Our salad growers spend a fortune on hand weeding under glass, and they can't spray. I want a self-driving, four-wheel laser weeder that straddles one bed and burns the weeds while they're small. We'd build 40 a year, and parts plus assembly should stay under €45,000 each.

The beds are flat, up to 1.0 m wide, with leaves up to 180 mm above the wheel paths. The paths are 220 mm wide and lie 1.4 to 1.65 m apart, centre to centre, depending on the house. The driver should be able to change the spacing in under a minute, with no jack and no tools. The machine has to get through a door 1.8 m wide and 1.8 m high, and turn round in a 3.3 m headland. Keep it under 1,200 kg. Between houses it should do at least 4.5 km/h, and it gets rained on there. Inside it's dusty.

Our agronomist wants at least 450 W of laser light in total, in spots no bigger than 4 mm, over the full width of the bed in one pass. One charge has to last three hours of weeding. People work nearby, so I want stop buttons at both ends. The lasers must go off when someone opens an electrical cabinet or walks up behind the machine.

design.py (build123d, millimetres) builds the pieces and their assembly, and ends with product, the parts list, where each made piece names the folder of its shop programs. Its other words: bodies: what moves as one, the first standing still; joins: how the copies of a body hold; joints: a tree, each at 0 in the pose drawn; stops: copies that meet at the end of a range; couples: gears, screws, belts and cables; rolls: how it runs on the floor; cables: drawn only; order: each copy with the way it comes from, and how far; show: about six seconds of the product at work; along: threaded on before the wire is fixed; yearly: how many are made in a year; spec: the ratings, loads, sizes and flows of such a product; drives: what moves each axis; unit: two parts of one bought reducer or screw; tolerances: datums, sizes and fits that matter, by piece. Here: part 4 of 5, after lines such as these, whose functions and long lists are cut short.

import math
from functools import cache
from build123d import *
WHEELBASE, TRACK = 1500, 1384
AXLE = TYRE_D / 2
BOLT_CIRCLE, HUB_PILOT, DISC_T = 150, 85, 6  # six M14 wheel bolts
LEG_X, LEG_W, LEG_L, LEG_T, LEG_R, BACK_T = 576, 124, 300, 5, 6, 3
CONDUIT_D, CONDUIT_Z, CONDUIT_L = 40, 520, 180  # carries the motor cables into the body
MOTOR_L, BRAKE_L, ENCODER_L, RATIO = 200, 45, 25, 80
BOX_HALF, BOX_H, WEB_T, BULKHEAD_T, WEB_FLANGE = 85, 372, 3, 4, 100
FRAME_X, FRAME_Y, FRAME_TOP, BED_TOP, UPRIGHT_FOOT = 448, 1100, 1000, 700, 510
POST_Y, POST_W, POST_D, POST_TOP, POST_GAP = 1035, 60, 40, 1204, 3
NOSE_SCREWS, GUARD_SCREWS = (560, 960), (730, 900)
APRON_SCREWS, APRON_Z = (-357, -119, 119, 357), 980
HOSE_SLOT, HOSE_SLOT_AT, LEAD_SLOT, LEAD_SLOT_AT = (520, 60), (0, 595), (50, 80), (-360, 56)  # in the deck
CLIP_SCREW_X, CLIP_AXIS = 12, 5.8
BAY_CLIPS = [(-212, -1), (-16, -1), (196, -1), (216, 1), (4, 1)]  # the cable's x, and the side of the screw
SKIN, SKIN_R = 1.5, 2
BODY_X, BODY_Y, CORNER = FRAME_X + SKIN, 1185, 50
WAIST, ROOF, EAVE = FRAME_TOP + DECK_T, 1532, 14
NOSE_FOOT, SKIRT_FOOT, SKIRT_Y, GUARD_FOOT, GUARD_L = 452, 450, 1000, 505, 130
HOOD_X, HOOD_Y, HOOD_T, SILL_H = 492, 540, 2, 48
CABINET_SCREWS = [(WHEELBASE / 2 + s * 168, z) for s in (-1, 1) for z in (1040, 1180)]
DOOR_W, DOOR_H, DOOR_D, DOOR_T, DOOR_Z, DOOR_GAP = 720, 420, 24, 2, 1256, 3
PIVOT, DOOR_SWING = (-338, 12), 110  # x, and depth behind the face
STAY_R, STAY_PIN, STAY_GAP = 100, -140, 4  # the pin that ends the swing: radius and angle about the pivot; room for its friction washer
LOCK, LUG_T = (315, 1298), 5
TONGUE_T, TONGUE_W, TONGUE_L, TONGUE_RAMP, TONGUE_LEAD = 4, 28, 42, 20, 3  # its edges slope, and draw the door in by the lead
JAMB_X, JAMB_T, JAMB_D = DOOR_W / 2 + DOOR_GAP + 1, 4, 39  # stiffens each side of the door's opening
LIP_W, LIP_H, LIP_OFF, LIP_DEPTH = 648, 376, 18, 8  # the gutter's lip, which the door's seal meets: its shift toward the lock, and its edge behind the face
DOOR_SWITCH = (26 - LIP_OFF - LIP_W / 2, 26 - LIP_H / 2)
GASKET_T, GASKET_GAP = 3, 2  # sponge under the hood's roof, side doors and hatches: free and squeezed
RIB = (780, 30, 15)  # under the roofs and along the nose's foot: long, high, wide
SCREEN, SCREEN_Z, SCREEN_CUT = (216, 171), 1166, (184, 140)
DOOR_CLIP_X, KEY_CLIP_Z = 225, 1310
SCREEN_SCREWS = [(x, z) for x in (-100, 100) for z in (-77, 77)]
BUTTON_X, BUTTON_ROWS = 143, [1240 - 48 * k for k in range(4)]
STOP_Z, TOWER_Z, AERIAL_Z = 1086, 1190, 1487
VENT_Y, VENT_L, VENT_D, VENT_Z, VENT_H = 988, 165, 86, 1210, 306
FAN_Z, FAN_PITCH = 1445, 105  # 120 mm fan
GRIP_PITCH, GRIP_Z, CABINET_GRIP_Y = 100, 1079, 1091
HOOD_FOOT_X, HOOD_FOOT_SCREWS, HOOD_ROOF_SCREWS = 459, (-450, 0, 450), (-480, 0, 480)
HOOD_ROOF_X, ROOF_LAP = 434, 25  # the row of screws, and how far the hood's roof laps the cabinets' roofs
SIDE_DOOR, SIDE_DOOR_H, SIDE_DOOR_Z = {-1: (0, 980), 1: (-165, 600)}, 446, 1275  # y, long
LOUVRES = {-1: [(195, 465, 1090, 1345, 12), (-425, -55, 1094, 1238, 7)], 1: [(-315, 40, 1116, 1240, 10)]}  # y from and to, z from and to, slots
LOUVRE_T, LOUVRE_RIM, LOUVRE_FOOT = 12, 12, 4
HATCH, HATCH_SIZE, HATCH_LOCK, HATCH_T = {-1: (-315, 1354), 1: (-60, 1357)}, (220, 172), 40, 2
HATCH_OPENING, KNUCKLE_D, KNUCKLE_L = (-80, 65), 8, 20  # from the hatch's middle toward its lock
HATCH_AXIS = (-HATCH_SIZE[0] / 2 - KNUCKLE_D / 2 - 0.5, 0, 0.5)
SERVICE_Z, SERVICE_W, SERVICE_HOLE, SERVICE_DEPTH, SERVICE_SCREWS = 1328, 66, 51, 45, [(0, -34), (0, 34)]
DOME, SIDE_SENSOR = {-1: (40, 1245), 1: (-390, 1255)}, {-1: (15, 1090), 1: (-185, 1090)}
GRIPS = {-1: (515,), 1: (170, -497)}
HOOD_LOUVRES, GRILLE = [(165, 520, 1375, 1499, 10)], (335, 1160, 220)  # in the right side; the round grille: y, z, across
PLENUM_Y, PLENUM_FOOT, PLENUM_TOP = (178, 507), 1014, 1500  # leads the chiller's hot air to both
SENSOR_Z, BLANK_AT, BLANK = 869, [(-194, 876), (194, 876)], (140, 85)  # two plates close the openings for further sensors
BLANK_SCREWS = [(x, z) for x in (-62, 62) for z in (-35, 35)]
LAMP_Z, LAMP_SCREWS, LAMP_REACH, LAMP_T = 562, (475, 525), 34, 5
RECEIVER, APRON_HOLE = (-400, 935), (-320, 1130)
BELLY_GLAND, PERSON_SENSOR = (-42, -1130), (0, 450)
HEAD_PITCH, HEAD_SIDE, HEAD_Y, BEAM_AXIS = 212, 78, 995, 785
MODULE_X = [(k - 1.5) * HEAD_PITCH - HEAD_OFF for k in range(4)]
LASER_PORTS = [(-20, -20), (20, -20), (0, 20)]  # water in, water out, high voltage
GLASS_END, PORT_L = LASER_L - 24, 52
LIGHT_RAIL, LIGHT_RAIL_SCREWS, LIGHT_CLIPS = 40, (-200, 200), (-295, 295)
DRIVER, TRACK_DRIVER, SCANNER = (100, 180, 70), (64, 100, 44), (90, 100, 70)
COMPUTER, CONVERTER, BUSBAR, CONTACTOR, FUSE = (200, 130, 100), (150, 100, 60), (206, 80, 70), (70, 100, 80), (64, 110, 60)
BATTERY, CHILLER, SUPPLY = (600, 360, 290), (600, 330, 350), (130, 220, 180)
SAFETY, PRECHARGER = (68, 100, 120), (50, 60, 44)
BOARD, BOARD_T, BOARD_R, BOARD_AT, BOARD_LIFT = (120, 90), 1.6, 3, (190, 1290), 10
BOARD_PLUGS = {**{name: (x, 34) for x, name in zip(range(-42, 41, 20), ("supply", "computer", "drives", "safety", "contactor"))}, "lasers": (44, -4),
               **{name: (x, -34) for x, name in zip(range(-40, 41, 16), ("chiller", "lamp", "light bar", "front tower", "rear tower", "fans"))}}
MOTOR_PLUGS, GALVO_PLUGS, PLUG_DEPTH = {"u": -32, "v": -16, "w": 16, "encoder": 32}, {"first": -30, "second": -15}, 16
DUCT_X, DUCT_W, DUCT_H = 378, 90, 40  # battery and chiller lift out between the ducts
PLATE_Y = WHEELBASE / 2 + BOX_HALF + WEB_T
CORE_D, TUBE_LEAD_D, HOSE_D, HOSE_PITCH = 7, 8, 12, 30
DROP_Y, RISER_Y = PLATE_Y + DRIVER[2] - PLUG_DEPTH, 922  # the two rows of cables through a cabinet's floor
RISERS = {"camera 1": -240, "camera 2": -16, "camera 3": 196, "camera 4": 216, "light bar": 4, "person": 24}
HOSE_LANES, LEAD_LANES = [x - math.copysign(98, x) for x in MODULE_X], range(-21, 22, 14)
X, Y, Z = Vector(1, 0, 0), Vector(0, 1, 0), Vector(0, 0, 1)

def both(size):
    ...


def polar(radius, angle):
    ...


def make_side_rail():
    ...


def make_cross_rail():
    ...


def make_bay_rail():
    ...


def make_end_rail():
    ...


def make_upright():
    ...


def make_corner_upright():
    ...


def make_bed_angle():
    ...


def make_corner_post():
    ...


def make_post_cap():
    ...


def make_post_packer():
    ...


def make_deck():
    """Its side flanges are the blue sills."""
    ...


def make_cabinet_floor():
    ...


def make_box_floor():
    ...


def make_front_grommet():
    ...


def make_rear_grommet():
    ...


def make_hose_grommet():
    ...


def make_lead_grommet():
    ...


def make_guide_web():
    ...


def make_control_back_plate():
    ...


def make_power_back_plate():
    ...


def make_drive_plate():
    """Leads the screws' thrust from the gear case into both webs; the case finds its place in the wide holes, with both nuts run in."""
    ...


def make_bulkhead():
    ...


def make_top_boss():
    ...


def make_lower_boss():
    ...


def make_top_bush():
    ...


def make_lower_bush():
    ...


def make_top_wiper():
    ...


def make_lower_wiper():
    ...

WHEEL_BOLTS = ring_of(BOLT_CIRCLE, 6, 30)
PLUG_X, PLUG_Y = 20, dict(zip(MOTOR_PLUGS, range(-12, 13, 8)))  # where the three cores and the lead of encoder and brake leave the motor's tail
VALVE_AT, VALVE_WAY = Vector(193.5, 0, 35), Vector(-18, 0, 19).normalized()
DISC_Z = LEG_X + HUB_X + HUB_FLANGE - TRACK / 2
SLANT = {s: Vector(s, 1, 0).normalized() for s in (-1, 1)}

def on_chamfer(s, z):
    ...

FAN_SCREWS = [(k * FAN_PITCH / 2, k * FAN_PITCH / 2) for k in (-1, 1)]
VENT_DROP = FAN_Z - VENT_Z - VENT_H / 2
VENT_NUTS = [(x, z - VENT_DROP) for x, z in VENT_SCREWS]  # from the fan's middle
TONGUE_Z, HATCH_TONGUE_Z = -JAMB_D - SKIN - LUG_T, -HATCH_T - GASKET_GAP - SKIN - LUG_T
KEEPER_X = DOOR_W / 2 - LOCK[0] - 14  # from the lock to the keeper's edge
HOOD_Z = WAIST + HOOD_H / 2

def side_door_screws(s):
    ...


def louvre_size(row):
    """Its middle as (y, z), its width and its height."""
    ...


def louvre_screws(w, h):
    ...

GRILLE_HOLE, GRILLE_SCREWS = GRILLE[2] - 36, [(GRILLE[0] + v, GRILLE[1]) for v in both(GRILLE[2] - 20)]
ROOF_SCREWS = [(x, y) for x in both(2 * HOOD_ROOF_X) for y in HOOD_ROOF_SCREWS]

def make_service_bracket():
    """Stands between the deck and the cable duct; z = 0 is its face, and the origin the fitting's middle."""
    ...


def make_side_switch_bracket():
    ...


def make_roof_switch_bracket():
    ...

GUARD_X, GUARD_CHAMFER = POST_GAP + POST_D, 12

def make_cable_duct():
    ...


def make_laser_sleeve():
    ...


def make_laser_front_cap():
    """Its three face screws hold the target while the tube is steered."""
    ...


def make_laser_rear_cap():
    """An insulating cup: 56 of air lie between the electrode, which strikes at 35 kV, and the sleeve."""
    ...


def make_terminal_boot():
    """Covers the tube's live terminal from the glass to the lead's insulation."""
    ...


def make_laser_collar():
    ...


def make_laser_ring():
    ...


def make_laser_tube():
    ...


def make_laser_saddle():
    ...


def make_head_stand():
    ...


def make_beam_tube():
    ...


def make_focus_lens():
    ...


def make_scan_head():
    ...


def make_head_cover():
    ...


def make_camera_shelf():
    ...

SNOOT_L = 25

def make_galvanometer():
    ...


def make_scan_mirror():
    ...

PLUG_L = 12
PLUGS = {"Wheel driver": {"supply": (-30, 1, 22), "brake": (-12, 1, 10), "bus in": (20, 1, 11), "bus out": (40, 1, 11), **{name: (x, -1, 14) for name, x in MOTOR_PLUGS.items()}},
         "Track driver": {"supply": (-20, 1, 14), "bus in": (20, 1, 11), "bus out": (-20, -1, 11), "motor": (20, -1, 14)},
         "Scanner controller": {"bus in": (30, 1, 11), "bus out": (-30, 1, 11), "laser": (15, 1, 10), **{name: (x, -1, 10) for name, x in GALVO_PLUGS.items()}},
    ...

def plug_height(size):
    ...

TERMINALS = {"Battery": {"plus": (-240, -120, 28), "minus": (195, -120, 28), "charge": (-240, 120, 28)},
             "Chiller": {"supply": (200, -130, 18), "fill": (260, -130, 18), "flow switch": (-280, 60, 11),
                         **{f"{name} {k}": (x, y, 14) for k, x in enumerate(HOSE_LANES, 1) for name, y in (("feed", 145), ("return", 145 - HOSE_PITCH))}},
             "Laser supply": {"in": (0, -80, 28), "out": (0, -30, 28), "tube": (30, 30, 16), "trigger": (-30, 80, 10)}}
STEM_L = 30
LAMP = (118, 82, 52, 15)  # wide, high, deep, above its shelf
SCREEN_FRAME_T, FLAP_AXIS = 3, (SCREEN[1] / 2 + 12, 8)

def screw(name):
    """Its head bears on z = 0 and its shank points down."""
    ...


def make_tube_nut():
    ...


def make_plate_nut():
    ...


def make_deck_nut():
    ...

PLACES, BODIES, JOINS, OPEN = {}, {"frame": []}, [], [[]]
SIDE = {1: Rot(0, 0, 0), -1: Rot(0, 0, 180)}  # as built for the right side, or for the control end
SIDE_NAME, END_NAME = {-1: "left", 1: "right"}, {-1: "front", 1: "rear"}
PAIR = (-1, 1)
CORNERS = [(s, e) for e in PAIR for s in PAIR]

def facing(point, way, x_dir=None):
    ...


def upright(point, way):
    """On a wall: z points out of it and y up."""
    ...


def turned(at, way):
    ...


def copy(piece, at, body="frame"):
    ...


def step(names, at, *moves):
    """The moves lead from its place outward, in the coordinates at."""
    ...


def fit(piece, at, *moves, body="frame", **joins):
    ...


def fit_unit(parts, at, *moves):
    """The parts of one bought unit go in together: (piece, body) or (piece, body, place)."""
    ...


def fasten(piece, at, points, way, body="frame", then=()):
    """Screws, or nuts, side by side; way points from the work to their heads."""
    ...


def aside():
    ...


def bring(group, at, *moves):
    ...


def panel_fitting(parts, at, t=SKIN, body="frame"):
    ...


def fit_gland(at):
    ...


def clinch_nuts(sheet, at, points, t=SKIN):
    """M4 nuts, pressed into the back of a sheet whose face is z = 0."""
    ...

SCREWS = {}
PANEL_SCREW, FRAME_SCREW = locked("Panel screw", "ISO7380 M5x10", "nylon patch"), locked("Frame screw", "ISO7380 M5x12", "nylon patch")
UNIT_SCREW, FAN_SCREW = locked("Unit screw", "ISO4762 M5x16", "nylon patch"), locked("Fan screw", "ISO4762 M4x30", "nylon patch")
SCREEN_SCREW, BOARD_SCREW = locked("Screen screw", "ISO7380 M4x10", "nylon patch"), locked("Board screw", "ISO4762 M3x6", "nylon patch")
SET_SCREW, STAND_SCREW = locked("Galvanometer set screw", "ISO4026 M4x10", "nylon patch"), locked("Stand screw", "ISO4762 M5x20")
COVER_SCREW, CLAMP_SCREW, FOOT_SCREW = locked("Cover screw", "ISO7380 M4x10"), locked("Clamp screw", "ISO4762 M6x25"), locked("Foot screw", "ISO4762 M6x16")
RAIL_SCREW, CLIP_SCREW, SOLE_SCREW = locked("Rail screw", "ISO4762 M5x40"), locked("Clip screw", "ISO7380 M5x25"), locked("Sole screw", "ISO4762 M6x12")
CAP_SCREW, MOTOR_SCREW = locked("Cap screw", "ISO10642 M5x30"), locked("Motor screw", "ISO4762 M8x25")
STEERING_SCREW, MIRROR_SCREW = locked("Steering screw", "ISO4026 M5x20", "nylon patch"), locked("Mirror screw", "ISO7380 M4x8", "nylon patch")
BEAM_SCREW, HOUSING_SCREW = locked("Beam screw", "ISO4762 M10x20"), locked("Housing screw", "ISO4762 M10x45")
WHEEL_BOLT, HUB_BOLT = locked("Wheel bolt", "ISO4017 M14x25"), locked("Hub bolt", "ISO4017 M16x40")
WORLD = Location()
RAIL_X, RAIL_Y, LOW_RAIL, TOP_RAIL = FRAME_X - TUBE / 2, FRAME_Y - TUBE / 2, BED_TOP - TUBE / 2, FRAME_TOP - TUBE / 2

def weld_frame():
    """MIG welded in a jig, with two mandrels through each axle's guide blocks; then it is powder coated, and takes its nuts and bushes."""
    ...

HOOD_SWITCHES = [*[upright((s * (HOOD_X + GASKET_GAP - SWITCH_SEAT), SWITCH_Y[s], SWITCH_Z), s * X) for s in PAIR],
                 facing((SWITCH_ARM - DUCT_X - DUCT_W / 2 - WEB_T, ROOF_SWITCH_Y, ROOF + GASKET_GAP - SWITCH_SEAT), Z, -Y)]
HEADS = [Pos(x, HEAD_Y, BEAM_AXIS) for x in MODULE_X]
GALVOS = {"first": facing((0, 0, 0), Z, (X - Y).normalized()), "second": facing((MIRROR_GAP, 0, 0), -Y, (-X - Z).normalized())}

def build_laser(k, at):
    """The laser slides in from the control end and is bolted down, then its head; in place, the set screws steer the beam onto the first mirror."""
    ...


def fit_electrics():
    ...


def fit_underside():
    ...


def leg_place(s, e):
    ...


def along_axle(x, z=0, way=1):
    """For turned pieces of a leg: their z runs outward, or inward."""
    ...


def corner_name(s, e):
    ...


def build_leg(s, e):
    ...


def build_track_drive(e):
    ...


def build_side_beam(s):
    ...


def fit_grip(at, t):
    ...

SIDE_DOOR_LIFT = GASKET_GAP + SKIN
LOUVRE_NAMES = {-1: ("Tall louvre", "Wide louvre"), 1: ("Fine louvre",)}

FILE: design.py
def on_side(s, y, z, lift=SIDE_DOOR_LIFT):
    return upright((s * (HOOD_X + lift), y, z), s * X)


def hatch_place(s):
    return on_side(s, *HATCH[s], SIDE_DOOR_LIFT + GASKET_GAP + HATCH_T)


def louvre_places(s, rows, lift):
    return [(piece, on_side(s, *middle, lift), louvre_screws(w, h)) for piece, (middle, w, h) in zip(LOUVRE_NAMES[s], map(louvre_size, rows))]


def fit_louvre(piece, at, screws):
    fit(piece, at, Z * 30)
    fasten(COVER_SCREW, at, [(x, y, LOUVRE_FOOT) for x, y in screws], Z)


def fit_lock(pieces, at, end, leaf, handle, turn=0):
    fit_unit(list(zip(pieces, (leaf, handle))), at, Z * 70)
    fasten("Panel nut", at, [(0, 0, -DOOR_T)], -Z, leaf, then=[Z * -30])
    fit("Lock tongue", at * Pos(0, 0, end) * Rot(0, 0, turn), Z * -20, body=handle)
    fasten(PANEL_SCREW, at, [(0, 0, end - TONGUE_T)], -Z, handle)


def build_hood_side(s):
    aside()
    panel = fit(f"{SIDE_NAME[s].title()} hood side", on_side(s, 0, HOOD_Z, 0), Z * 100)
    for y, z in side_door_screws(s) + GRILLE_SCREWS * (s > 0):
        fit("Clinch nut", on_side(s, y, z, -HOOD_T) * Rot(180, 0, 0), Z * 10, press=[panel])
    for y in HOOD_ROOF_SCREWS:
        fit("Clinch nut", facing((s * HOOD_ROOF_X, y, ROOF - HOOD_T), -Z), Z * 10, press=[panel])
    if s > 0:
        outlet, = louvre_places(s, HOOD_LOUVRES, 0)
        clinch_nuts(panel, *outlet[1:], HOOD_T)
        cheeks = [fit("Plenum cheek", Pos(0, y, 0), X * -100, weld=[panel]) for y in PLENUM_Y]
        fit("Plenum top", Pos(0, sum(PLENUM_Y) / 2, 0), Z * 10, X * -200, weld=[panel, *cheeks])
        fit_louvre(*outlet)
    for y in GRIPS[s]:
        fit_grip(on_side(s, y, GRIP_Z, 0), HOOD_T)
    bring(f"{SIDE_NAME[s]} hood side", WORLD, s * X * 300)
    for y in HOOD_FOOT_SCREWS:
        through_grille = [Z * 140, Y * (GRILLE[0] - y), X * 100] if s > 0 and y > PLENUM_Y[0] else []
        fasten(FRAME_SCREW, WORLD, [(s * HOOD_FOOT_X, y, WAIST + HOOD_T)], Z, then=through_grille)
    if s > 0:
        fit("Round grille", on_side(s, *GRILLE[:2], 0), Z * 30)
        fasten(PANEL_SCREW, WORLD, [(HOOD_X + 4, y, z) for y, z in GRILLE_SCREWS], X)


def build_side_door(s):
    name, at, hatch_at, hatch = SIDE_NAME[s], on_side(s, SIDE_DOOR[s][0], SIDE_DOOR_Z), hatch_place(s), f"{SIDE_NAME[s]} hatch"
    aside()
    leaf = fit(f"{name.title()} side door", at, Z * 50)
    fit("Door keeper", hatch_at * Pos(HATCH_OPENING[1], 0, HATCH_TONGUE_Z), Z * -20, weld=[leaf])
    fixed, moving = fit_unit([("Hatch hinge", "frame"), ("Hatch hinge leaf", hatch)], hatch_at * Pos(HATCH_AXIS), Z * 20)
    lid = fit("Hatch", hatch_at, X * 20, Z * 20, body=hatch, weld=[moving])
    JOINS.append([fixed, leaf, "weld"])
    fit("Hatch gasket", hatch_at * Pos(0, 0, -HATCH_T), X * 240, body=hatch, glue=[lid])
    fit_lock(("Hatch lock", "Hatch knob"), hatch_at * Pos(HATCH_LOCK, 0, 0), HATCH_TONGUE_Z, hatch, f"{name} knob")
    for piece, place, screws in louvre_places(s, LOUVRES[s], SIDE_DOOR_LIFT):
        clinch_nuts(leaf, place, screws)
        fit_louvre(piece, place, screws)
    panel_fitting([("Dome camera",), ("Dome lens",)], on_side(s, *DOME[s]))
    panel_fitting([("Side sensor",)], on_side(s, *SIDE_SENSOR[s]))
    fit(f"{name.title()} gasket", at * Pos(0, 0, -SKIN), Z * -50, glue=[leaf])
    bring(f"{name} side door", WORLD, s * X * 120)
    fasten(PANEL_SCREW, WORLD, [(s * (HOOD_X + SIDE_DOOR_LIFT), y, z) for y, z in side_door_screws(s)], s * X)


def door_place(e):
    return SIDE[e] * upright((0, BODY_Y, DOOR_Z), Y)


def lock_place(e):
    """Both handles stand on the right side."""
    return door_place(e) * Pos(-e * LOCK[0], LOCK[1] - DOOR_Z, 0)


SCREEN_PLACE = door_place(1) * Pos(0, SCREEN_Z - DOOR_Z, 0)


def build_cabinet(e):
    at, leaf_at, leaf, name = SIDE[e] * Pos(0, BODY_Y, WAIST), door_place(e), f"{END_NAME[e]} door", "Control" if e > 0 else "Front"
    aside()
    shell = fit(f"{name} cabinet", at, Z * 100)
    fans = [at * upright((s * BODY_X, VENT_Y - BODY_Y, FAN_Z - WAIST), s * X) for s in (PAIR if e > 0 else (-1,))]
    for fan in fans:
        for a, b in FAN_SCREWS:
            fit("Fan nut", fan * Pos(a, b, 0), Z * 10, press=[shell])
        clinch_nuts(shell, fan, VENT_NUTS)
    apron = fit("Cabinet apron", at, Z * -60, weld=[shell])
    jambs = {s: fit("Door jamb", at * Pos(e * s * (JAMB_X + JAMB_T / 2), 0, 0), Z * 30, Y * -60, weld=[shell, apron]) for s in PAIR}
    pivot = -e * PIVOT[0]
    edges = (-DOOR_H / 2 - DOOR_GAP, DOOR_H / 2 + DOOR_GAP + 0.3)
    for y, way in ((edges[0] - LUG_T, 40), (edges[1], -40)):
        fit("Hinge lug", leaf_at * facing((pivot, y, -PIVOT[1]), Y, -X), Z * way, weld=[shell, jambs[-1]])
    gutter_at, lip_at = leaf_at * Pos(0, 0, -JAMB_D - SKIN / 2) * Rot(0, 90 - 90 * e, 0), leaf_at * Pos(-e * LIP_OFF, 0, 0)
    level = LIP_H / 2 - SKIN - LUG_T  # the stay lug's underside
    lug_at, stay_at = (leaf_at * facing((pivot, y, -PIVOT[1]), -e * Y, e * X) for y in (level + LUG_T / 2, level - STAY_GAP - DOOR_T / 2))
    aside()
    gutter = fit("Door gutter", gutter_at, Z * 40)
    lips = [fit("Door lip", lip_at * Pos(0, 0, -JAMB_D) * Rot(0, 0, turn), Z * 40, weld=[gutter]) for turn in (0, 180)]
    fit("Stay lug", lug_at, Y * -40, weld=lips[:1])
    fit("Door keeper", lock_place(e) * SIDE[-e] * Pos(KEEPER_X, 0, TONGUE_Z), Z * -40, weld=[gutter])
    bring(f"{END_NAME[e]} gutter", leaf_at, Z * -600)
    JOINS.extend([gutter, other, "weld"] for other in (*jambs.values(), apron))
    roof = fit("Cabinet roof", at * Pos(0, 0, ROOF - WAIST), Z * 50, weld=[shell])
    fit("Stiffening rib", SIDE[e] * Pos(0, HOOD_Y + 20, ROOF - SKIN) * Rot(180, 0, 0), Z * 30, weld=[roof])
    fit_gland(SIDE[e] * facing((*APRON_HOLE, WAIST), -Z, X))
    for fan in fans:
        fit("Cabinet fan", fan * Pos(0, 0, -SKIN - 25), Z * -40)
        fasten(FAN_SCREW, fan, [(a, b, -SKIN - 25) for a, b in FAN_SCREWS], -Z)
        box_at = fan * Pos(0, -VENT_DROP, VENT_D)
        aside()
        box = fit("Vent box", box_at, Z * 50)
        fit("Filter mat", box_at * Pos(0, 0, -SKIN), Z * -100, press=[box])
        bring(box.lower(), box_at, Z * 50)
        fasten(COVER_SCREW, fan, [(a, b, SKIN) for a, b in VENT_NUTS], Z)
    panel_fitting([("Door switch",)], leaf_at * Pos(e * DOOR_SWITCH[0], DOOR_SWITCH[1], -JAMB_D))
    fittings = [("Emergency stop", s, STOP_Z) for s in PAIR] + [("Aerial", -1, AERIAL_Z)] * (e > 0)
    for piece, s, z in fittings:
        panel_fitting([(piece,)], at * upright(on_chamfer(s, z), SLANT[s]))
    panel_fitting([("Signal tower",), ("Green tier",), ("Upper tiers",)], at * upright(on_chamfer(1, TOWER_Z), SLANT[1]))
    if e > 0:
        fit_grip(upright((BODY_X, CABINET_GRIP_Y, GRIP_Z), X), SKIN)
    aside()
    sheet = fit(f"{name} door", leaf_at, Z * 60, body=leaf)
    fit("Door stay", stay_at, Y * -30, body=leaf, weld=[sheet])
    fit("Door seal", lip_at * Pos(0, 0, -DOOR_T), Z * -140, body=leaf, glue=[sheet])
    bring(leaf, leaf_at, X * -e * 6, Z * 160)
    OPEN[-1][-1]["turn"] = {"at": [round(v, 3) for v in stay_at.position], "axis": turned(leaf_at, e * Y), "angle": DOOR_SWING}
    pin = polar(STAY_R, STAY_PIN)
    pin_at = leaf_at * facing((pivot + e * pin.X, level, pin.Y - PIVOT[1]), -Y, Z)
    fit("Friction washer", pin_at * Pos(0, 0, STAY_GAP / 2), X * -80)
    fit("Door pivot", pin_at, Z * 20)
    for y, way in zip(edges, (1, -1)):
        place = leaf_at * facing((pivot, y, -PIVOT[1]), way * Y)
        fit("Door washer", place, turned(place.inverse() * leaf_at, Z * 40))
        step([copy("Door pivot", place)], leaf_at, Y * way * 20, Z * -20, Y * (DOOR_H / 2 + 40 - y - way * 20), Z * -150)
    fit_lock(("Lock housing", "Lock handle"), lock_place(e), TONGUE_Z, leaf, f"{END_NAME[e]} handle", 90 + 90 * e)
    if e > 0:
        fit_unit([("Screen frame", leaf), ("Screen flap", "flap")], SCREEN_PLACE, Z * 30)
        fit_unit([("Touch screen", leaf), ("Screen glass", leaf)], SCREEN_PLACE, Z * 60)
        fasten(SCREEN_SCREW, SCREEN_PLACE, [(x, y, -DOOR_T) for x, y in SCREEN_SCREWS], -Z, leaf)
        for x in both(2 * BUTTON_X):
            for z, piece in zip(BUTTON_ROWS, ("Key switch" if x > 0 else "Black button", "Green button", "Red button", "Green button")):
                panel_fitting([(piece,)], leaf_at * Pos(x, z - DOOR_Z, 0), DOOR_T, leaf)
        for z in (SCREEN_Z, KEY_CLIP_Z):
            fit("Door clip", leaf_at * facing((DOOR_CLIP_X, z - DOOR_Z, -DOOR_T), -Z, Y), Z * 20, body=leaf, glue=[sheet])
    bring(f"{END_NAME[e]} cabinet", at, Z * 620)
    fasten(FRAME_SCREW, SIDE[e], [(x, FRAME_Y + SKIN, APRON_Z) for x in APRON_SCREWS], Y)
    for s in PAIR:
        fasten(FRAME_SCREW, WORLD, [(s * BODY_X, e * y, z) for y, z in CABINET_SCREWS], s * X)


def build_hood_roof():
    at = Pos(0, 0, ROOF + GASKET_GAP)
    aside()
    roof = fit("Hood roof", at, Z * 50)
    for y in HOOD_ROOF_SCREWS:
        fit("Stiffening rib", at * Pos(0, y + RIB[2] / 2, 0) * Rot(180, 0, 0), Z * 30, weld=[roof])
    fit("Roof gasket", at, Z * -50, glue=[roof])
    bring("hood roof", WORLD, Z * 80)
    fasten(PANEL_SCREW, at, [(x, y, SKIN) for x, y in ROOF_SCREWS], Z)


def on_nose(z):
    return upright((0, -BODY_Y, z), -Y)

LAMP_PLACE = on_nose(LAMP_Z) * Pos(0, 0, LAMP_REACH)


def build_nose():
    aside()
    nose = fit("Nose", SIDE[-1] * Pos(0, BODY_Y, WAIST), Y * 100)
    for z in LAMP_SCREWS:
        fit("Clinch nut", on_nose(z) * Pos(0, 0, -SKIN) * Rot(180, 0, 0), Z * 10, press=[nose])
    fit("Nose rib", on_nose(NOSE_FOOT) * Pos(0, 0, -SKIN) * Rot(0, 180, 0), Z * 30, weld=[nose])
    for x, z in BLANK_AT:
        at = on_nose(z) * Pos(x, 0, 0)
        clinch_nuts(nose, at, BLANK_SCREWS)
        fit("Blanking plate", at, Z * 20)
        fasten(COVER_SCREW, at, [(a, b, SKIN) for a, b in BLANK_SCREWS], Z)
    panel_fitting([("Range sensor",), *[("Sensor eye", Pos(x, 0, 17)) for x in both(58)]], on_nose(SENSOR_Z))
    fit("Lamp bracket", on_nose(LAMP_Z), Z * 30)
    fasten(PANEL_SCREW, on_nose(LAMP_Z), [(0, z - LAMP_Z, LAMP_T) for z in LAMP_SCREWS], Z)
    fit_unit([("Work lamp", "frame"), ("Lamp lens", "frame")], LAMP_PLACE, Z * 80)
    fasten(FOOT_SCREW, LAMP_PLACE, [(0, -LAMP_T, 0)], -Y)
    bring("nose", WORLD, Y * -200)
    for s in PAIR:
        fasten(FRAME_SCREW, WORLD, [(s * BODY_X, -RAIL_Y, z) for z in NOSE_SCREWS], s * X)


def finish_corner(s, e):
    at = SIDE[s] * Pos(BODY_X, s * e * POST_Y, GUARD_FOOT)
    aside()
    guard = fit("Corner guard", at, X * 60)
    for turn in (0, 180):
        fit("Guard lid", at * Pos(0, 0, FRAME_TOP - GUARD_FOOT + SKIN / 2) * Rot(turn, 0, 0), X * 60, weld=[guard])
    bring(f"{corner_name(s, e)} guard", at, X * 80)
    fasten(FRAME_SCREW, at, [(GUARD_X, 0, z - GUARD_FOOT) for z in GUARD_SCREWS], X)
    wheel, middle = f"{corner_name(s, e)} wheel", leg_place(s, e) * along_axle(TRACK / 2 - LEG_X)
    clock = Rot(0, 0, -60 if s < 0 else 120)
    tread = Rot(180, 0, 0) if s < 0 else Rot(0, 0, 0)  # on both sides the lugs point forward on top
    fit_unit([("Rim", wheel, clock), ("Tyre", wheel, tread), ("Tyre valve", wheel, clock * facing(VALVE_AT, VALVE_WAY))], middle, Z * 250)
    fasten(WHEEL_BOLT, middle, [(u, v, DISC_Z + DISC_T) for u, v in WHEEL_BOLTS], Z, wheel)


weld_frame()
for k, at in enumerate(HEADS, 1):
    build_laser(k, at)
fit_electrics()
fit_underside()
for at in HOOD_SWITCHES:
    panel_fitting([("Hood switch",)], at, WEB_T)
for s, e in CORNERS:
    build_leg(s, e)
for v in PAIR:
    build_track_drive(v)
    build_side_beam(v)
    build_hood_side(v)
    build_side_door(v)
for e in PAIR:
    build_cabinet(e)
build_hood_roof()
fit("Radio receiver", upright((RECEIVER[0], FRAME_Y, RECEIVER[1]), Y), Z * 30, glue=["Corner upright-2", "End rail-2"])
build_nose()
for s, e in CORNERS:
    finish_corner(s, e)


# ================================================================ cables and hoses
BEND = 3.2  # radius, in diameters
LIGHT_LEAD_X = BAY_CLIPS[-1][0]
RED, DARK, ORANGE, YELLOW, VIOLET, HOSE = "#b3261e rubber", "black rubber", "#e8731a rubber", "#e0c020 rubber", "#6a3d9a rubber", "#7fb2e0 rubber"
CASES = {"Wheel driver": DRIVER, "Track driver": TRACK_DRIVER, "Scanner controller": SCANNER, "Computer": COMPUTER, "Converter": CONVERTER, "Distribution block": BUSBAR,
         "Contactor": CONTACTOR, "Main fuse": FUSE, "Precharger": PRECHARGER, "Safety controller": SAFETY, "Battery": BATTERY, "Chiller": CHILLER, "Laser supply": SUPPLY}
# Where a lead meets each piece, in the piece's coordinates, and the way that it leaves
SOCKETS = {**{piece: {name: ((x, s * (CASES[piece][1] / 2 + PLUG_L), plug_height(CASES[piece])), s * Y) for name, (x, s, _) in plugs.items()} for piece, plugs in PLUGS.items()},
           **{piece: {name: ((x, y, CASES[piece][2] + PLUG_L), Z) for name, (x, y, _) in plugs.items()} for piece, plugs in TERMINALS.items()},
           **{piece: {"": ((0, 0, -STEM_L), -Z)}
              for piece in ("Signal tower", "Aerial", "Dome camera", "Side sensor", "Range sensor", "Person sensor", "Door switch", "Black button", "Green button", "Red button")},
           **{piece: {"in": ((0, 5, -STEM_L), -Z), "out": ((0, -5, -STEM_L), -Z)} for piece in ("Emergency stop", "Key switch", "Hood switch")},
           **{piece: {"": ((0, 0, -SERVICE_DEPTH), -Z)} for piece in ("Charging socket", "Coolant filler")},
           "Isolator": {"in": ((-12, 0, -SERVICE_DEPTH), -Z), "out": ((12, 0, -SERVICE_DEPTH), -Z)},
           "Interlock board": {name: ((x, y, BOARD_T), Z) for name, (x, y) in BOARD_PLUGS.items()},
           "Wheel encoder": {name: ((PLUG_X, y, ENCODER_L + 20), Z) for name, y in PLUG_Y.items()},
           "Laser tube": {name: ((x, y, GLASS_END + PORT_L), Z) for name, (x, y) in zip(("right", "left", "tube"), LASER_PORTS)},
           "Cabinet fan": {"in": ((-30, -60, 12), -Y), "out": ((30, -60, 12), -Y)},
           "Track motor": {"": ((0, 12, -120), Y)}, "Galvanometer": {"": ((0, 0, 52), Z)}, "Aiming camera": {"": ((0, 31, -SNOOT_L), Y)},
           "Work lamp": {"": ((-42, LAMP[3], -8), -Y)}, "Light bar": {"": ((LIGHT_LEAD_X, LIGHT_RAIL / 2, -7), Y)}, "Radio receiver": {"": ((0, -19, 12), -Y)},
           "Touch screen": {"": ((0, 0, SCREEN_FRAME_T - 36), -Z)}}


def socket(name, plug=""):
    piece, number = name.rsplit("-", 1)
    at, (point, way) = PLACES[piece][int(number) - 1], SOCKETS[piece][plug]
    return (at * Pos(point)).position, Vector(*turned(at, way))


def route(d, points, body="frame"):
    """Straight runs from corner to corner, joined by arcs."""
    points = [Vector(p) for p in points]
    ways = [(b - a).normalized() for a, b in zip(points, points[1:])]
    marks = [(points[0], ways[0])]
    for corner, before, after in zip(points[1:], ways, ways[1:]):
        reach = BEND * d * math.tan(math.radians(before.get_angle(after)) / 2)
        marks += [(corner - before * reach, before), (corner + after * reach, after)]
    end = (points[-1], ways[-1])
    apart = [mark for last, mark in zip(marks, marks[1:]) if min((mark[0] - last[0]).length, (mark[0] - end[0]).length) > 3]
    return [[body, [round(v, 1) + 0.0 for v in p], [round(v, 4) + 0.0 for v in way]] for p, way in (marks[0], *apart, end)]


def lead(d, finish, start, end, *corners, body="frame"):
    """A cable from socket to socket; each end is (copy, plug) or a copy alone."""
    start, end = (socket(v) if isinstance(v, str) else socket(*v) for v in (start, end))
    return {"d": d, "finish": finish, "through": route(d, [start[0], *corners, end[0]], body)}


def motor_lead(s, e, plug):
    """Up the leg, through the conduit, and round a loop that pays out the track's travel."""
    start, _ = socket(f"Wheel encoder-{CORNERS.index((s, e)) + 1}", plug)
    end, _ = socket(f"Wheel driver-{2 + e + (s == e)}", plug)
    z, mouth = AXLE + CONDUIT_Z, LEG_X - LEG_W + BACK_T - CONDUIT_L - 5
    turn, lift = 130 + 1.25 * s * e * PLUG_Y[plug], 15 + 1.25 * s * e * PLUG_Y[plug]
    in_leg = route(CORE_D, [start, (start.X, start.Y, z), (s * mouth, start.Y, z)], f"{SIDE_NAME[s]} side")
    loop = route(CORE_D, [(s * 190, start.Y, z), (s * turn, start.Y, z), (s * turn, end.Y, z + lift), (end.X, end.Y, z + lift), end])
    return {"d": CORE_D, "finish": DARK if plug == "encoder" else ORANGE, "through": in_leg + loop}


def hose(k, line):
    """Each tube has its own feed and return: down through the deck, and forward between the sleeves, one over the other."""
    outer, x = line == "return", HOSE_LANES[k - 1]
    ends = ("Chiller-1", f"{line} {k}"), (f"Laser tube-{k}", "left" if outer == (x < MODULE_X[k - 1]) else "right")
    (start, _), (end, _) = (socket(*v) for v in ends)
    top, down, z, turn = start.Z + 45 + 20 * outer, HOSE_SLOT_AT[1] + both(HOSE_PITCH)[outer], end.Z - 20 * outer, end.Y - 45 - 20 * outer
    return lead(HOSE_D, HOSE, *ends, (x, start.Y, top), (x, down, top), (x, down, z), (x, turn, z), (end.X, turn, end.Z))


def tube_lead(k):
    """Across the supplies, down through the deck, and forward over its sleeve."""
    ends = (f"Laser supply-{k}", "tube"), (f"Laser tube-{k}", "tube")
    (start, _), (end, _) = (socket(*v) for v in ends)
    x, y, top, z, turn = LEAD_SLOT_AT[0], LEAD_SLOT_AT[1] + LEAD_LANES[k - 1], start.Z + 20 + 12 * k, BEAM_AXIS + 75, end.Y - 55
    return lead(TUBE_LEAD_D, RED, *ends, (start.X, start.Y, top), (x, y, top), (x, y, z), (end.X - 30, -250, z), (end.X - 30, turn, z), (end.X, turn, end.Z))


def supply_link(k):
    ends = (f"Laser supply-{k + 1}", "out"), (f"Laser supply-{k}", "in")
    return lead(20, ORANGE, *ends, *[socket(*v)[0] + Z * 70 for v in ends])


def galvo_lead(k, which):
    second = which == "second"
    ends = (f"Galvanometer-{2 * k - 1 + second}", ""), (f"Scanner controller-{k}", which)
    (start, way), (end, _) = (socket(*v) for v in ends)
    out, z = start + way * 30, FRAME_TOP - 35 - 15 * second
    return lead(6, DARK, *ends, *[out] * second, (out.X, out.Y, z), (end.X, end.Y, z))


def track_lead(number):
    (start, _), (end, _) = socket(f"Track motor-{number}"), socket(f"Track driver-{number}", "motor")
    return {"d": 8, "finish": ORANGE, "through": route(8, [start, (end.X, end.Y, start.Z), end])}


def brake_lead(number):
    """Along the front cabinet's floor and up its back plate; to a rear driver, on through the duct of that side."""
    ends = ("Converter-1", f"brake {number}"), (f"Wheel driver-{number}", "brake")
    (start, _), (end, _) = (socket(*v) for v in ends)
    s, rear = math.copysign(1, end.X), end.Y > 0
    x, wall, floor, top = s * (288 - 18 * rear), -PLATE_Y - 8, start.Z - 22 + 6 * rear, end.Z + 20
    lane, level, mouth = s * DUCT_X + 10, FRAME_TOP + BOX_H + 5, PLATE_Y + 22
    onward = [(x, wall, top + 20), (lane, wall - 6, top + 20), (lane, wall - 6, level), (lane, mouth, level), (lane, mouth, top)] if rear else [(x, wall, top), (end.X, wall, top)]
    return lead(5, DARK, *ends, (start.X, start.Y, floor), (x, wall, floor), *onward, (end.X, end.Y, top))


def button_lead(name):
    start, _ = socket(name)
    x, y, z = math.copysign(75, start.X), start.Y - 22, SCREEN_Z + 0.75 * (start.Z - SCREEN_Z)
    return {"d": 4, "finish": DARK, "through": route(4, [start, (start.X, y, start.Z), (x, y, z), (x, socket("Touch screen-1")[0].Y, z)], "rear door")}


DOOR_LEAD_Y, DOOR_WALL = BODY_Y - 73, BODY_Y - DOOR_T - CLIP_AXIS


def door_lead(start, to_clip, x, end, *corners):
    """Through a clip on the control door, and down in a loop beside the hinge."""
    z = to_clip[-1][2]
    on_door = route(7, [socket(*start)[0], *to_clip, (x, DOOR_WALL, z), (x, DOOR_LEAD_Y, z), (x, DOOR_LEAD_Y, z - 40)], "rear door")
    return {"d": 7, "finish": DARK, "through": on_door + route(7, [(x, DOOR_LEAD_Y, 1050), *corners, socket(*end)[0]])}


def riser(name, z=BED_TOP + 25):
    return (RISERS[name], RISER_Y, z)


def camera_loop(number, droop):
    """The loop that hangs in front of the bay rail, and its way back through a clip between the heads."""
    start, x, y, z = socket(f"Aiming camera-{number}")[0], BAY_CLIPS[number - 1][0], FRAME_Y + 35, BED_TOP + CLIP_AXIS
    return [(start.X, y, start.Z), ((start.X + x) / 2, y, start.Z - droop), (x, y, z), *past_clip(x), riser(f"camera {number}")]


def past_clip(x):
    return [(x, RAIL_Y - 25, BED_TOP + CLIP_AXIS), (x, RAIL_Y - 65, BED_TOP + 25)]


RESET_BUTTON, (KEY_X, _, KEY_Z) = "Green button-3", socket("Key switch-1", "in")[0]
SCREEN_LEAD = ("Touch screen-1", ""), [(0, DOOR_LEAD_Y, SCREEN_Z), (75 - DOOR_CLIP_X, DOOR_LEAD_Y, SCREEN_Z), (35 - DOOR_CLIP_X, DOOR_WALL, SCREEN_Z)], PIVOT[0] + 74
KEY_LEAD = ("Key switch-1", "in"), [(KEY_X, DOOR_LEAD_Y, KEY_Z), (KEY_X, DOOR_LEAD_Y, KEY_CLIP_Z), (KEY_X, DOOR_WALL, KEY_CLIP_Z)], PIVOT[0] + 58
LAMP_LOOP = [(BELLY_GLAND[0], -1211, 310), (*BELLY_GLAND, 310), (*BELLY_GLAND, 700), (150, BELLY_GLAND[1], 700), (150, BELLY_GLAND[1], 900), (-APRON_HOLE[0], -APRON_HOLE[1], 900)]
PERSON_LEAD, RANGE_LEAD = [(*PERSON_SENSOR, 720), riser("person", 720)], [(0, -RISER_Y, SENSOR_Z)]
LIGHT_LEAD = [(LIGHT_LEAD_X, 1135, 603), (LIGHT_LEAD_X, 1135, BED_TOP + CLIP_AXIS), *past_clip(LIGHT_LEAD_X), riser("light bar")]
RECEIVER_COIL = [(-400, 1112, 850), (-500, 1116, 830), (-500, 1120, 955), (-450, 1124, 955), (-450, 1128, 815), (-515, 1132, 845), (-510, 1136, 975), (-440, 1140, 975),
                 (-440, 1146, 865), (-490, 1150, 865), (-485, 1150, 935), (*APRON_HOLE, 950)]

# Rails: 48 V, 312 A (fuse 400 A, 95 mm2) from the battery through isolator, main fuse and main contactor to the distribution block, and from its fused outlets to the four wheel drivers
#   (50 A, 100 A peak, 10 mm2), the two track drivers (10 A), the chiller (25 A) and, through the second contactor, the four laser supplies (67 A in all, 16 mm2).
#   48 V, 12 A from the main fuse's tap to the converter, which is live while the isolator is on. The charging socket goes straight to the battery's protected charging terminal.
#   24 V, 20 A from the converter to the computer (9 A with cameras, sensors, screen and scanners), the interlock board (6 A with the safety controller, fuse 8 A), the front fan
#   and, from four outlets fused at 2 A, to the wheel drivers for the brakes (0.7 A each, two cores of 0.5 mm2).
# Each contactor's coil is worked by its precharger, which first fills the capacitors behind it through a resistor; one lead carries coil, resistor and mirror contact.
# Wheel motor: three orange cores of 10 mm2 from its wheel driver; its encoder and brake (24 V, switched by the driver): the black lead. Track motor and encoder: its track driver, one orange cable.
#   CAN and both channels of safe torque off run from the interlock board from driver to driver; the computer and the last driver end the bus with 120 ohms.
# Galvanometers: their scanner controller, a cable each; it triggers its laser supply, whose two-core high-voltage lead feeds the tube, and whose screen earths the sleeve
# Aiming cameras, depth camera, dome cameras, side sensors, aerial and touch screen: an input of the computer each. Six of the door's buttons: inputs of the touch screen.
# The four stop buttons (two channels) and the radio receiver go to the safety controller: it takes the drives' torque off, so that the brakes close, and opens both contactors.
#   It stays tripped until the reset button is pressed, and refuses the reset while a mirror contact shows a welded contactor.
#   The hood's three switches reach it as one series, from the right side door by the roof to the left side door.
#   It closes the lasers' contactor only after a reset with the key turned, both doors and the hood shut, and nobody before the person sensor;
#   the interlock board's two relays lie in that line, and open it when the coolant stops or is too warm. The board also switches the lamps and feeds the two rear fans.
CABLES = [
    *[motor_lead(s, e, plug) for s, e in CORNERS for plug in MOTOR_PLUGS],
    *[track_lead(number) for number in (1, 2)],
    *[brake_lead(number) for number in range(1, 5)],
    *[button_lead(name) for name in BODIES["rear door"] if "button" in name and name != RESET_BUTTON],
    lead(4, DARK, RESET_BUTTON, ("Key switch-1", "out"), socket(RESET_BUTTON)[0] - Y * 20, socket("Key switch-1", "out")[0] - Y * 20, body="rear door"),
    *[hose(k, line) for k in range(1, 5) for line in ("feed", "return")],
    *[tube_lead(k) for k in range(1, 5)],
    *[supply_link(k) for k in range(1, 4)],
    *[galvo_lead(k, which) for k in range(1, 5) for which in GALVOS],
    lead(18, RED, ("Battery-1", "plus"), ("Isolator-1", "in"), (-240, -450, 1450), (-240, -330, 1450), (-240, -330, 1328)),
    lead(18, RED, ("Isolator-1", "out"), ("Main fuse-1", "in"), (-290, -354, 1328), (-290, -354, 1510), (-410, -354, 1510), (-410, -354, 1390), (-410, -882, 1390), (-240, -882, 1390)),
    lead(18, RED, ("Main fuse-1", "out"), ("Contactor-1", "in"), (-240, -882, 1030), (-240, -1020, 1030), (-100, -1020, 1030), (-100, -902, 1030)),
    lead(18, RED, ("Contactor-1", "out"), ("Distribution block-1", "plus"), (-140, -902, 1500), (-140, -1020, 1500), (85, -1020, 1500), (85, -892, 1500)),
    lead(18, DARK, ("Battery-1", "minus"), ("Distribution block-1", "minus"), (195, -450, 1440), (330, -450, 1440), (330, -892, 1440), (115, -892, 1440)),
    lead(20, ORANGE, "Charging socket-1", ("Battery-1", "charge"), (-240, -272, 1328), (-240, -80, 1328), (-240, -80, 1460), (-240, -210, 1460)),
    lead(20, ORANGE, ("Distribution block-1", "lasers"), ("Contactor-2", "in"), (205, -892, 1420), (205, -530, 1420), (205, -530, 1067), (390, -530, 1067)),
    lead(20, ORANGE, ("Contactor-2", "out"), ("Laser supply-4", "in"), (350, 140, 1067), (110, 140, 1067), (110, 140, 1280), (240, -75, 1280)),
    lead(17, ORANGE, ("Distribution block-1", "wheel 1"), ("Wheel driver-1", "supply"), (85, -892, 1180), (85, -1010, 1180), (85, -1010, 1330), (315, -1010, 1330), (315, -892, 1330)),
    lead(17, ORANGE, ("Distribution block-1", "wheel 2"), ("Wheel driver-2", "supply"), (235, -892, 1180), (235, -1030, 1180), (235, -1030, 1330), (-375, -1030, 1330), (-375, -892, 1330)),
    lead(17, ORANGE, ("Distribution block-1", "wheel 3"), ("Wheel driver-3", "supply"), (145, -892, 1410), (145, -1010, 1410), (350, -1010, 1410), (350, 892, 1410), (-315, 892, 1410)),
    lead(17, ORANGE, ("Distribution block-1", "wheel 4"), ("Wheel driver-4", "supply"), (175, -892, 1410), (175, -780, 1520), (375, -780, 1520), (375, -780, 1390), (375, 892, 1390)),
    lead(14, ORANGE, ("Distribution block-1", "chiller"), ("Chiller-1", "supply"), (175, -892, 1160), (175, -990, 1160), (400, -990, 1160), (400, -990, 1390), (400, 205, 1390),
         (400, 205, 1480), (200, 205, 1480)),
    lead(8, ORANGE, ("Distribution block-1", "track 1"), ("Track driver-1", "supply"), (115, -892, 1210), (115, -950, 1210), (115, -950, 1360), (-20, -950, 1360), (-20, -866, 1360)),
    lead(8, ORANGE, ("Distribution block-1", "track 2"), ("Track driver-2", "supply"), (145, -892, 1170), (270, -892, 1170), (270, -892, 1390), (350, -892, 1390), (350, 866, 1390),
         (20, 866, 1390)),
    lead(6, RED, ("Main fuse-1", "tap"), ("Converter-1", "plus"), (-200, -882, 1290), (-50, -882, 1290), (-50, -882, 1210), (112, -882, 1210)),
    lead(6, DARK, ("Distribution block-1", "converter"), ("Converter-1", "minus"), (205, -892, 1220), (205, -940, 1220), (136, -940, 1220), (136, -882, 1220)),
    lead(HOSE_D, HOSE, "Coolant filler-1", ("Chiller-1", "fill"), (260, -67, 1328), (260, -67, 1410), (260, 205, 1410)),
    lead(6, DARK, ("Scanner controller-1", "bus out"), ("Scanner controller-2", "bus in"), (-165, 892, 1180), (-95, 892, 1180)),
    lead(6, DARK, ("Scanner controller-2", "bus out"), ("Scanner controller-3", "bus in"), (-35, 892, 1180), (35, 892, 1180)),
    lead(6, DARK, ("Scanner controller-3", "bus out"), ("Scanner controller-4", "bus in"), (95, 892, 1180), (165, 892, 1180)),
    lead(6, DARK, ("Computer-1", "scanners"), ("Scanner controller-1", "bus in"), (-180, 922, 1140), (-140, 922, 1140), (-140, 850, 1180), (-225, 892, 1180)),
    lead(7, DARK, "Aiming camera-1", ("Computer-1", "camera 1"), *camera_loop(1, 55), (-240, 922, 1150), (-240, 970, 1150), (-160, 970, 1150), (-160, 922, 1150)),
    lead(7, DARK, "Aiming camera-2", ("Computer-1", "camera 2"), *camera_loop(2, 55), (-16, 922, 1050), (-140, 922, 1050)),
    lead(7, DARK, "Aiming camera-3", ("Computer-1", "camera 3"), *camera_loop(3, 75), (196, 922, 1060), (-120, 922, 1060)),
    lead(7, DARK, "Aiming camera-4", ("Computer-1", "camera 4"), *camera_loop(4, 50), (216, 922, 1070), (-100, 922, 1070)),
    door_lead(*SCREEN_LEAD, ("Computer-1", "screen"), (-264, 1112, 1020), (-200, 1112, 1020), (-200, 922, 1020)),
    door_lead(*KEY_LEAD, ("Safety controller-1", "key"), (-280, 1112, 1020), (-280, 880, 1020), (67, 880, 1020), (67, 942, 1020)),
    lead(8, DARK, ("Converter-1", "board"), ("Interlock board-1", "supply"), (220, -882, 1180), (280, -882, 1180), (280, -882, 1300), (360, -882, 1300), (360, -882, 1380),
         (360, 880, 1380), (360, 880, 1324), (232, 880, 1324)),
    lead(8, DARK, ("Converter-1", "computer"), ("Computer-1", "supply"), (200, -882, 1210), (270, -882, 1210), (270, -882, 1380), (350, -882, 1380), (350, 922, 1380), (-100, 922, 1380)),
    lead(6, DARK, ("Interlock board-1", "computer"), ("Computer-1", "board"), (212, 880, 1324), (212, 880, 1390), (212, 922, 1390), (-120, 922, 1390)),
    lead(6, VIOLET, ("Interlock board-1", "drives"), ("Wheel driver-4", "bus in"), (192, 892, 1324), (325, 892, 1324)),
    lead(6, VIOLET, ("Wheel driver-4", "bus out"), ("Track driver-2", "bus in"), (305, 892, 1310), (305, 850, 1310), (305, 850, 1370), (305, 910, 1370), (-20, 910, 1370), (-20, 866, 1370)),
    lead(6, VIOLET, ("Track driver-2", "bus out"), ("Wheel driver-3", "bus in"), (20, 866, 1170), (20, 950, 1170), (20, 950, 1300), (-365, 950, 1300), (-365, 892, 1300)),
    lead(6, VIOLET, ("Wheel driver-3", "bus out"), ("Wheel driver-2", "bus in"), (-385, 892, 1380), (-385, -850, 1380), (-325, -892, 1300)),
    lead(6, VIOLET, ("Wheel driver-2", "bus out"), ("Track driver-1", "bus in"), (-305, -892, 1370), (-305, -940, 1370), (20, -940, 1370), (20, -866, 1370)),
    lead(6, VIOLET, ("Track driver-1", "bus out"), ("Wheel driver-1", "bus in"), (-20, -866, 1160), (280, -866, 1160), (280, -866, 1310), (280, -950, 1310), (365, -950, 1310),
         (365, -892, 1310)),
    lead(6, YELLOW, ("Safety controller-1", "board"), ("Interlock board-1", "safety"), (107, 942, 1380), (172, 942, 1380), (172, 942, 1324)),
    lead(6, YELLOW, ("Safety controller-1", "stop loop"), ("Emergency stop-4", "in"), (93, 942, 1390), (393, 942, 1390), (393, 942, 1091), (393, 1129, 1091)),
    lead(6, YELLOW, ("Emergency stop-4", "out"), ("Emergency stop-3", "in"), (393, 1129, 1081), (393, 1080, 1081), (393, 1080, 1006), (-376, 1080, 1006), (-376, 1080, 1091),
         (-376, 1112, 1091)),
    lead(6, YELLOW, ("Emergency stop-3", "out"), ("Emergency stop-2", "in"), (-393, 1129, 1081), (-393, 930, 1081), (-393, 930, 1400), (-350, 930, 1400), (-350, -860, 1400),
         (-280, -860, 1400), (-280, -860, 1091), (-280, -920, 1091), (-393, -920, 1091), (-393, -1129, 1091)),
    lead(6, YELLOW, ("Emergency stop-2", "out"), ("Emergency stop-1", "in"), (-393, -1129, 1081), (-393, -1100, 1081), (-393, -1100, 1010), (393, -1100, 1010), (393, -1100, 1091),
         (393, -1129, 1091)),
    lead(5, YELLOW, "Door switch-1", ("Safety controller-1", "front door"), (316, -960, 1094), (360, -960, 1094), (360, -960, 1400), (360, 942, 1400), (67, 942, 1400)),
    lead(5, YELLOW, "Door switch-2", ("Safety controller-1", "rear door"), (316, 942, 1094), (107, 942, 1094)),
    lead(5, YELLOW, ("Hood switch-2", "out"), ("Hood switch-3", "in"), (300, 80, 1435), (300, -40, 1435), (-380, -40, 1435)),
    lead(5, YELLOW, ("Hood switch-3", "out"), ("Hood switch-1", "in"), (-390, -40, 1445), (-390, -120, 1445)),
    lead(5, YELLOW, ("Hood switch-1", "out"), ("Safety controller-1", "hood"), (-410, -120, 1435), (-410, 942, 1435), (53, 942, 1435)),
    lead(7, DARK, "Person sensor-1", ("Safety controller-1", "person"), *PERSON_LEAD, (24, 922, 1040), (100, 922, 1040), (100, 990, 1040), (53, 990, 1040), (53, 942, 1040)),
    lead(5, DARK, "Radio receiver-1", ("Safety controller-1", "radio"), *RECEIVER_COIL, (-320, 1130, 1030), (93, 1130, 1030), (93, 942, 1030)),
    lead(6, YELLOW, ("Interlock board-1", "contactor"), ("Precharger-1", "in"), (152, 880, 1324), (152, 880, 1390), (360, 880, 1390), (360, -920, 1390), (300, -920, 1390),
         (300, -920, 1140), (-12, -920, 1140), (-12, -866, 1140)),
    lead(6, YELLOW, ("Precharger-1", "out"), ("Contactor-1", "coil"), (12, -866, 1150), (12, -950, 1150), (12, -950, 1290), (-100, -902, 1290)),
    lead(6, YELLOW, ("Interlock board-1", "lasers"), ("Precharger-2", "in"), (146, 910, 1286), (368, 910, 1286), (368, 910, 1420), (368, -280, 1420), (430, -280, 1420), (430, -280, 1031),
         (368, -280, 1031)),
    lead(6, YELLOW, ("Precharger-2", "out"), ("Contactor-2", "coil"), (392, -290, 1031), (440, -290, 1110), (440, 50, 1110), (390, 50, 1067)),
    lead(5, DARK, ("Chiller-1", "flow switch"), ("Interlock board-1", "chiller"), (-280, 395, 1420), (-340, 395, 1420), (-340, 850, 1420), (-340, 850, 1380), (230, 850, 1380),
         (230, 900, 1380), (230, 900, 1256)),
    lead(6, DARK, "Work lamp-1", ("Interlock board-1", "lamp"), *LAMP_LOOP, (320, -1130, 1070), (410, -1130, 1070), (410, -860, 1070), (410, -860, 1380), (410, 920, 1380),
         (410, 920, 1256), (214, 920, 1256)),
    lead(7, DARK, "Light bar-1", ("Interlock board-1", "light bar"), *LIGHT_LEAD, (4, 922, 1050), (120, 922, 1050), (120, 850, 1050), (120, 850, 1256), (120, 900, 1256), (198, 900, 1256)),
    lead(5, DARK, ("Interlock board-1", "front tower"), "Signal tower-1", (182, 880, 1256), (140, 880, 1256), (140, 880, 1410), (-350, 880, 1410), (-350, -920, 1410), (-350, -920, 1190),
         (-394, -920, 1190), (-394, -1130, 1190)),
    lead(5, DARK, ("Interlock board-1", "rear tower"), "Signal tower-2", (166, 870, 1256), (166, 950, 1190), (394, 950, 1190), (394, 1130, 1190)),
    lead(4, DARK, ("Interlock board-1", "fans"), ("Cabinet fan-3", "in"), (150, 870, 1256), (150, 958, 1200), (435, 958, 1200)),
    lead(4, DARK, ("Cabinet fan-3", "out"), ("Cabinet fan-2", "out"), (435, 1018, 1370), (400, 1018, 1370), (400, 850, 1370), (-435, 850, 1370), (-435, 958, 1370)),
    lead(4, DARK, ("Converter-1", "fan"), ("Cabinet fan-1", "out"), (176, -882, 1230), (130, -882, 1230), (130, -930, 1230), (435, -930, 1230), (435, -958, 1230)),
    lead(6, DARK, "Range sensor-1", ("Computer-1", "front"), *RANGE_LEAD, (0, -922, 1040), (-40, -850, 1040), (-40, -850, 1380), (-350, -850, 1380), (-350, 922, 1380), (-140, 922, 1380)),
    lead(6, DARK, "Dome camera-1", ("Computer-1", "left dome"), (-440, 40, 1245), (-440, 40, 1420), (-360, 40, 1420), (-360, 860, 1420), (-360, 860, 1360), (-160, 860, 1360),
         (-160, 922, 1360)),
    lead(6, DARK, "Dome camera-2", ("Computer-1", "right dome"), (440, -390, 1255), (440, -390, 1420), (360, -390, 1420), (360, 900, 1420), (-180, 900, 1420), (-180, 970, 1420),
         (-180, 970, 1370), (-180, 922, 1370)),
    lead(6, DARK, "Side sensor-1", ("Computer-1", "left sensor"), (-440, 15, 1090), (-440, 15, 1420), (-350, 15, 1420), (-350, 870, 1420), (-200, 870, 1420), (-200, 870, 1360),
         (-200, 922, 1360)),
    lead(6, DARK, "Side sensor-2", ("Computer-1", "right sensor"), (430, -185, 1090), (430, -185, 1450), (380, -185, 1450), (380, -185, 1410), (380, 922, 1410), (-370, 922, 1410),
         (-370, 922, 1370), (-220, 922, 1370)),
    lead(5, DARK, ("Computer-1", "aerial"), "Aerial-1", (-220, 922, 1160), (-394, 922, 1160), (-394, 922, 1487), (-394, 1130, 1487)),
    lead(5, DARK, ("Scanner controller-1", "laser"), ("Laser supply-1", "trigger"), (-210, 892, 1180), (-210, 930, 1180), (-380, 930, 1180), (-380, 930, 1390), (-380, 85, 1390),
         (-380, 85, 1430), (-270, 85, 1430)),
    lead(5, DARK, ("Scanner controller-2", "laser"), ("Laser supply-2", "trigger"), (-80, 892, 1180), (-80, 940, 1180), (-400, 940, 1180), (-400, 940, 1380), (-400, 85, 1380),
         (-400, 85, 1440), (-110, 85, 1440)),
    lead(5, DARK, ("Scanner controller-3", "laser"), ("Laser supply-3", "trigger"), (50, 892, 1220), (120, 930, 1220), (120, 930, 1420), (380, 930, 1420), (380, 160, 1420),
         (430, 160, 1420), (430, 160, 1220), (50, 160, 1220), (50, 85, 1220)),
    lead(5, DARK, ("Scanner controller-4", "laser"), ("Laser supply-4", "trigger"), (180, 892, 1360), (340, 892, 1360), (340, 892, 1460), (340, 850, 1460), (340, 850, 1420),
         (340, 85, 1420), (210, 85, 1420)),
]


def copies(piece, shape):
    return [at * shape for at in PLACES[piece]]


if __name__ == "__main__":
    assembly = Compound(children=[
        *copies("Side rail", make_side_rail()),  # Side rail
        *copies("Bed angle", make_bed_angle()),  # Bed angle
        *copies("Upright", make_upright()),  # Upright
        *copies("Corner upright", make_corner_upright()),  # Corner upright
        *copies("Post packer", make_post_packer()),  # Post packer
        *copies("Corner post", make_corner_post()),  # Corner post
        *copies("Post cap", make_post_cap()),  # Post cap
        *copies("Cross rail", make_cross_rail()),  # Cross rail
        *copies("End rail", make_end_rail()),  # End rail
        *copies("Box floor", make_box_floor()),  # Box floor
        *copies("Bulkhead", make_bulkhead()),  # Bulkhead
        *copies("Top boss", make_top_boss()),  # Top boss
        *copies("Lower boss", make_lower_boss()),  # Lower boss
        *copies("Guide web", make_guide_web()),  # Guide web
        *copies("Power back plate", make_power_back_plate()),  # Power back plate
        *copies("Drive plate", make_drive_plate()),  # Drive plate
        *copies("Cabinet floor", make_cabinet_floor()),  # Cabinet floor
        *copies("Bay rail", make_bay_rail()),  # Bay rail
        *copies("Control back plate", make_control_back_plate()),  # Control back plate
        *copies("Deck", make_deck()),  # Deck
        *copies("Cable duct", make_cable_duct()),  # Cable duct
        *copies("Service bracket", make_service_bracket()),  # Service bracket
        *copies("Side switch bracket", make_side_switch_bracket()),  # Side switch bracket
        *copies("Roof switch bracket", make_roof_switch_bracket()),  # Roof switch bracket
        *copies("Tube nut", make_tube_nut()),  # Tube nut
        *copies("Plate nut", make_plate_nut()),  # Plate nut
        *copies("Deck nut", make_deck_nut()),  # Deck nut
        *copies("Top bush", make_top_bush()),  # Top bush
        *copies("Top wiper", make_top_wiper()),  # Top wiper
        *copies("Lower bush", make_lower_bush()),  # Lower bush
        *copies("Lower wiper", make_lower_wiper()),  # Lower wiper
        *copies("Hose grommet", make_hose_grommet()),  # Hose grommet
        *copies("Lead grommet", make_lead_grommet()),  # Lead grommet
        *copies("Front grommet", make_front_grommet()),  # Front grommet
        *copies("Rear grommet", make_rear_grommet()),  # Rear grommet
        *copies("Laser sleeve", make_laser_sleeve()),  # Laser sleeve
        *copies("Laser saddle", make_laser_saddle()),  # Laser saddle
        *copies("Clamp screw, thread lock", screw(SCREWS["Clamp screw, thread lock"])),  # Clamp screw, thread lock
        *copies("Steering screw, nylon patch", screw(SCREWS["Steering screw, nylon patch"])),  # Steering screw, nylon patch
        *copies("Laser tube", make_laser_tube()),  # Laser tube
        *copies("Laser ring", make_laser_ring()),  # Laser ring
        *copies("Laser collar", make_laser_collar()),  # Laser collar
        *copies("Terminal boot", make_terminal_boot()),  # Terminal boot
        *copies("Laser front cap", make_laser_front_cap()),  # Laser front cap
        *copies("Cover screw, thread lock", screw(SCREWS["Cover screw, thread lock"])),  # Cover screw, thread lock
        *copies("Laser rear cap", make_laser_rear_cap()),  # Laser rear cap
        *copies("Screen screw, nylon patch", screw(SCREWS["Screen screw, nylon patch"])),  # Screen screw, nylon patch
        *copies("Panel screw, nylon patch", screw(SCREWS["Panel screw, nylon patch"])),  # Panel screw, nylon patch
        *copies("Foot screw, thread lock", screw(SCREWS["Foot screw, thread lock"])),  # Foot screw, thread lock
        *copies("Beam tube", make_beam_tube()),  # Beam tube
        *copies("Focus lens", make_focus_lens()),  # Focus lens
        *copies("Head stand", make_head_stand()),  # Head stand
        *copies("Scan head", make_scan_head()),  # Scan head
        *copies("Stand screw, thread lock", screw(SCREWS["Stand screw, thread lock"])),  # Stand screw, thread lock
        *copies("Galvanometer", make_galvanometer()),  # Galvanometer
        *copies("Scan mirror", make_scan_mirror()),  # Scan mirror
        *copies("Galvanometer set screw, nylon patch", screw(SCREWS["Galvanometer set screw, nylon patch"])),  # Galvanometer set screw, nylon patch
        *copies("Head cover", make_head_cover()),  # Head cover
        *copies("Camera shelf", make_camera_shelf()),  # Camera shelf
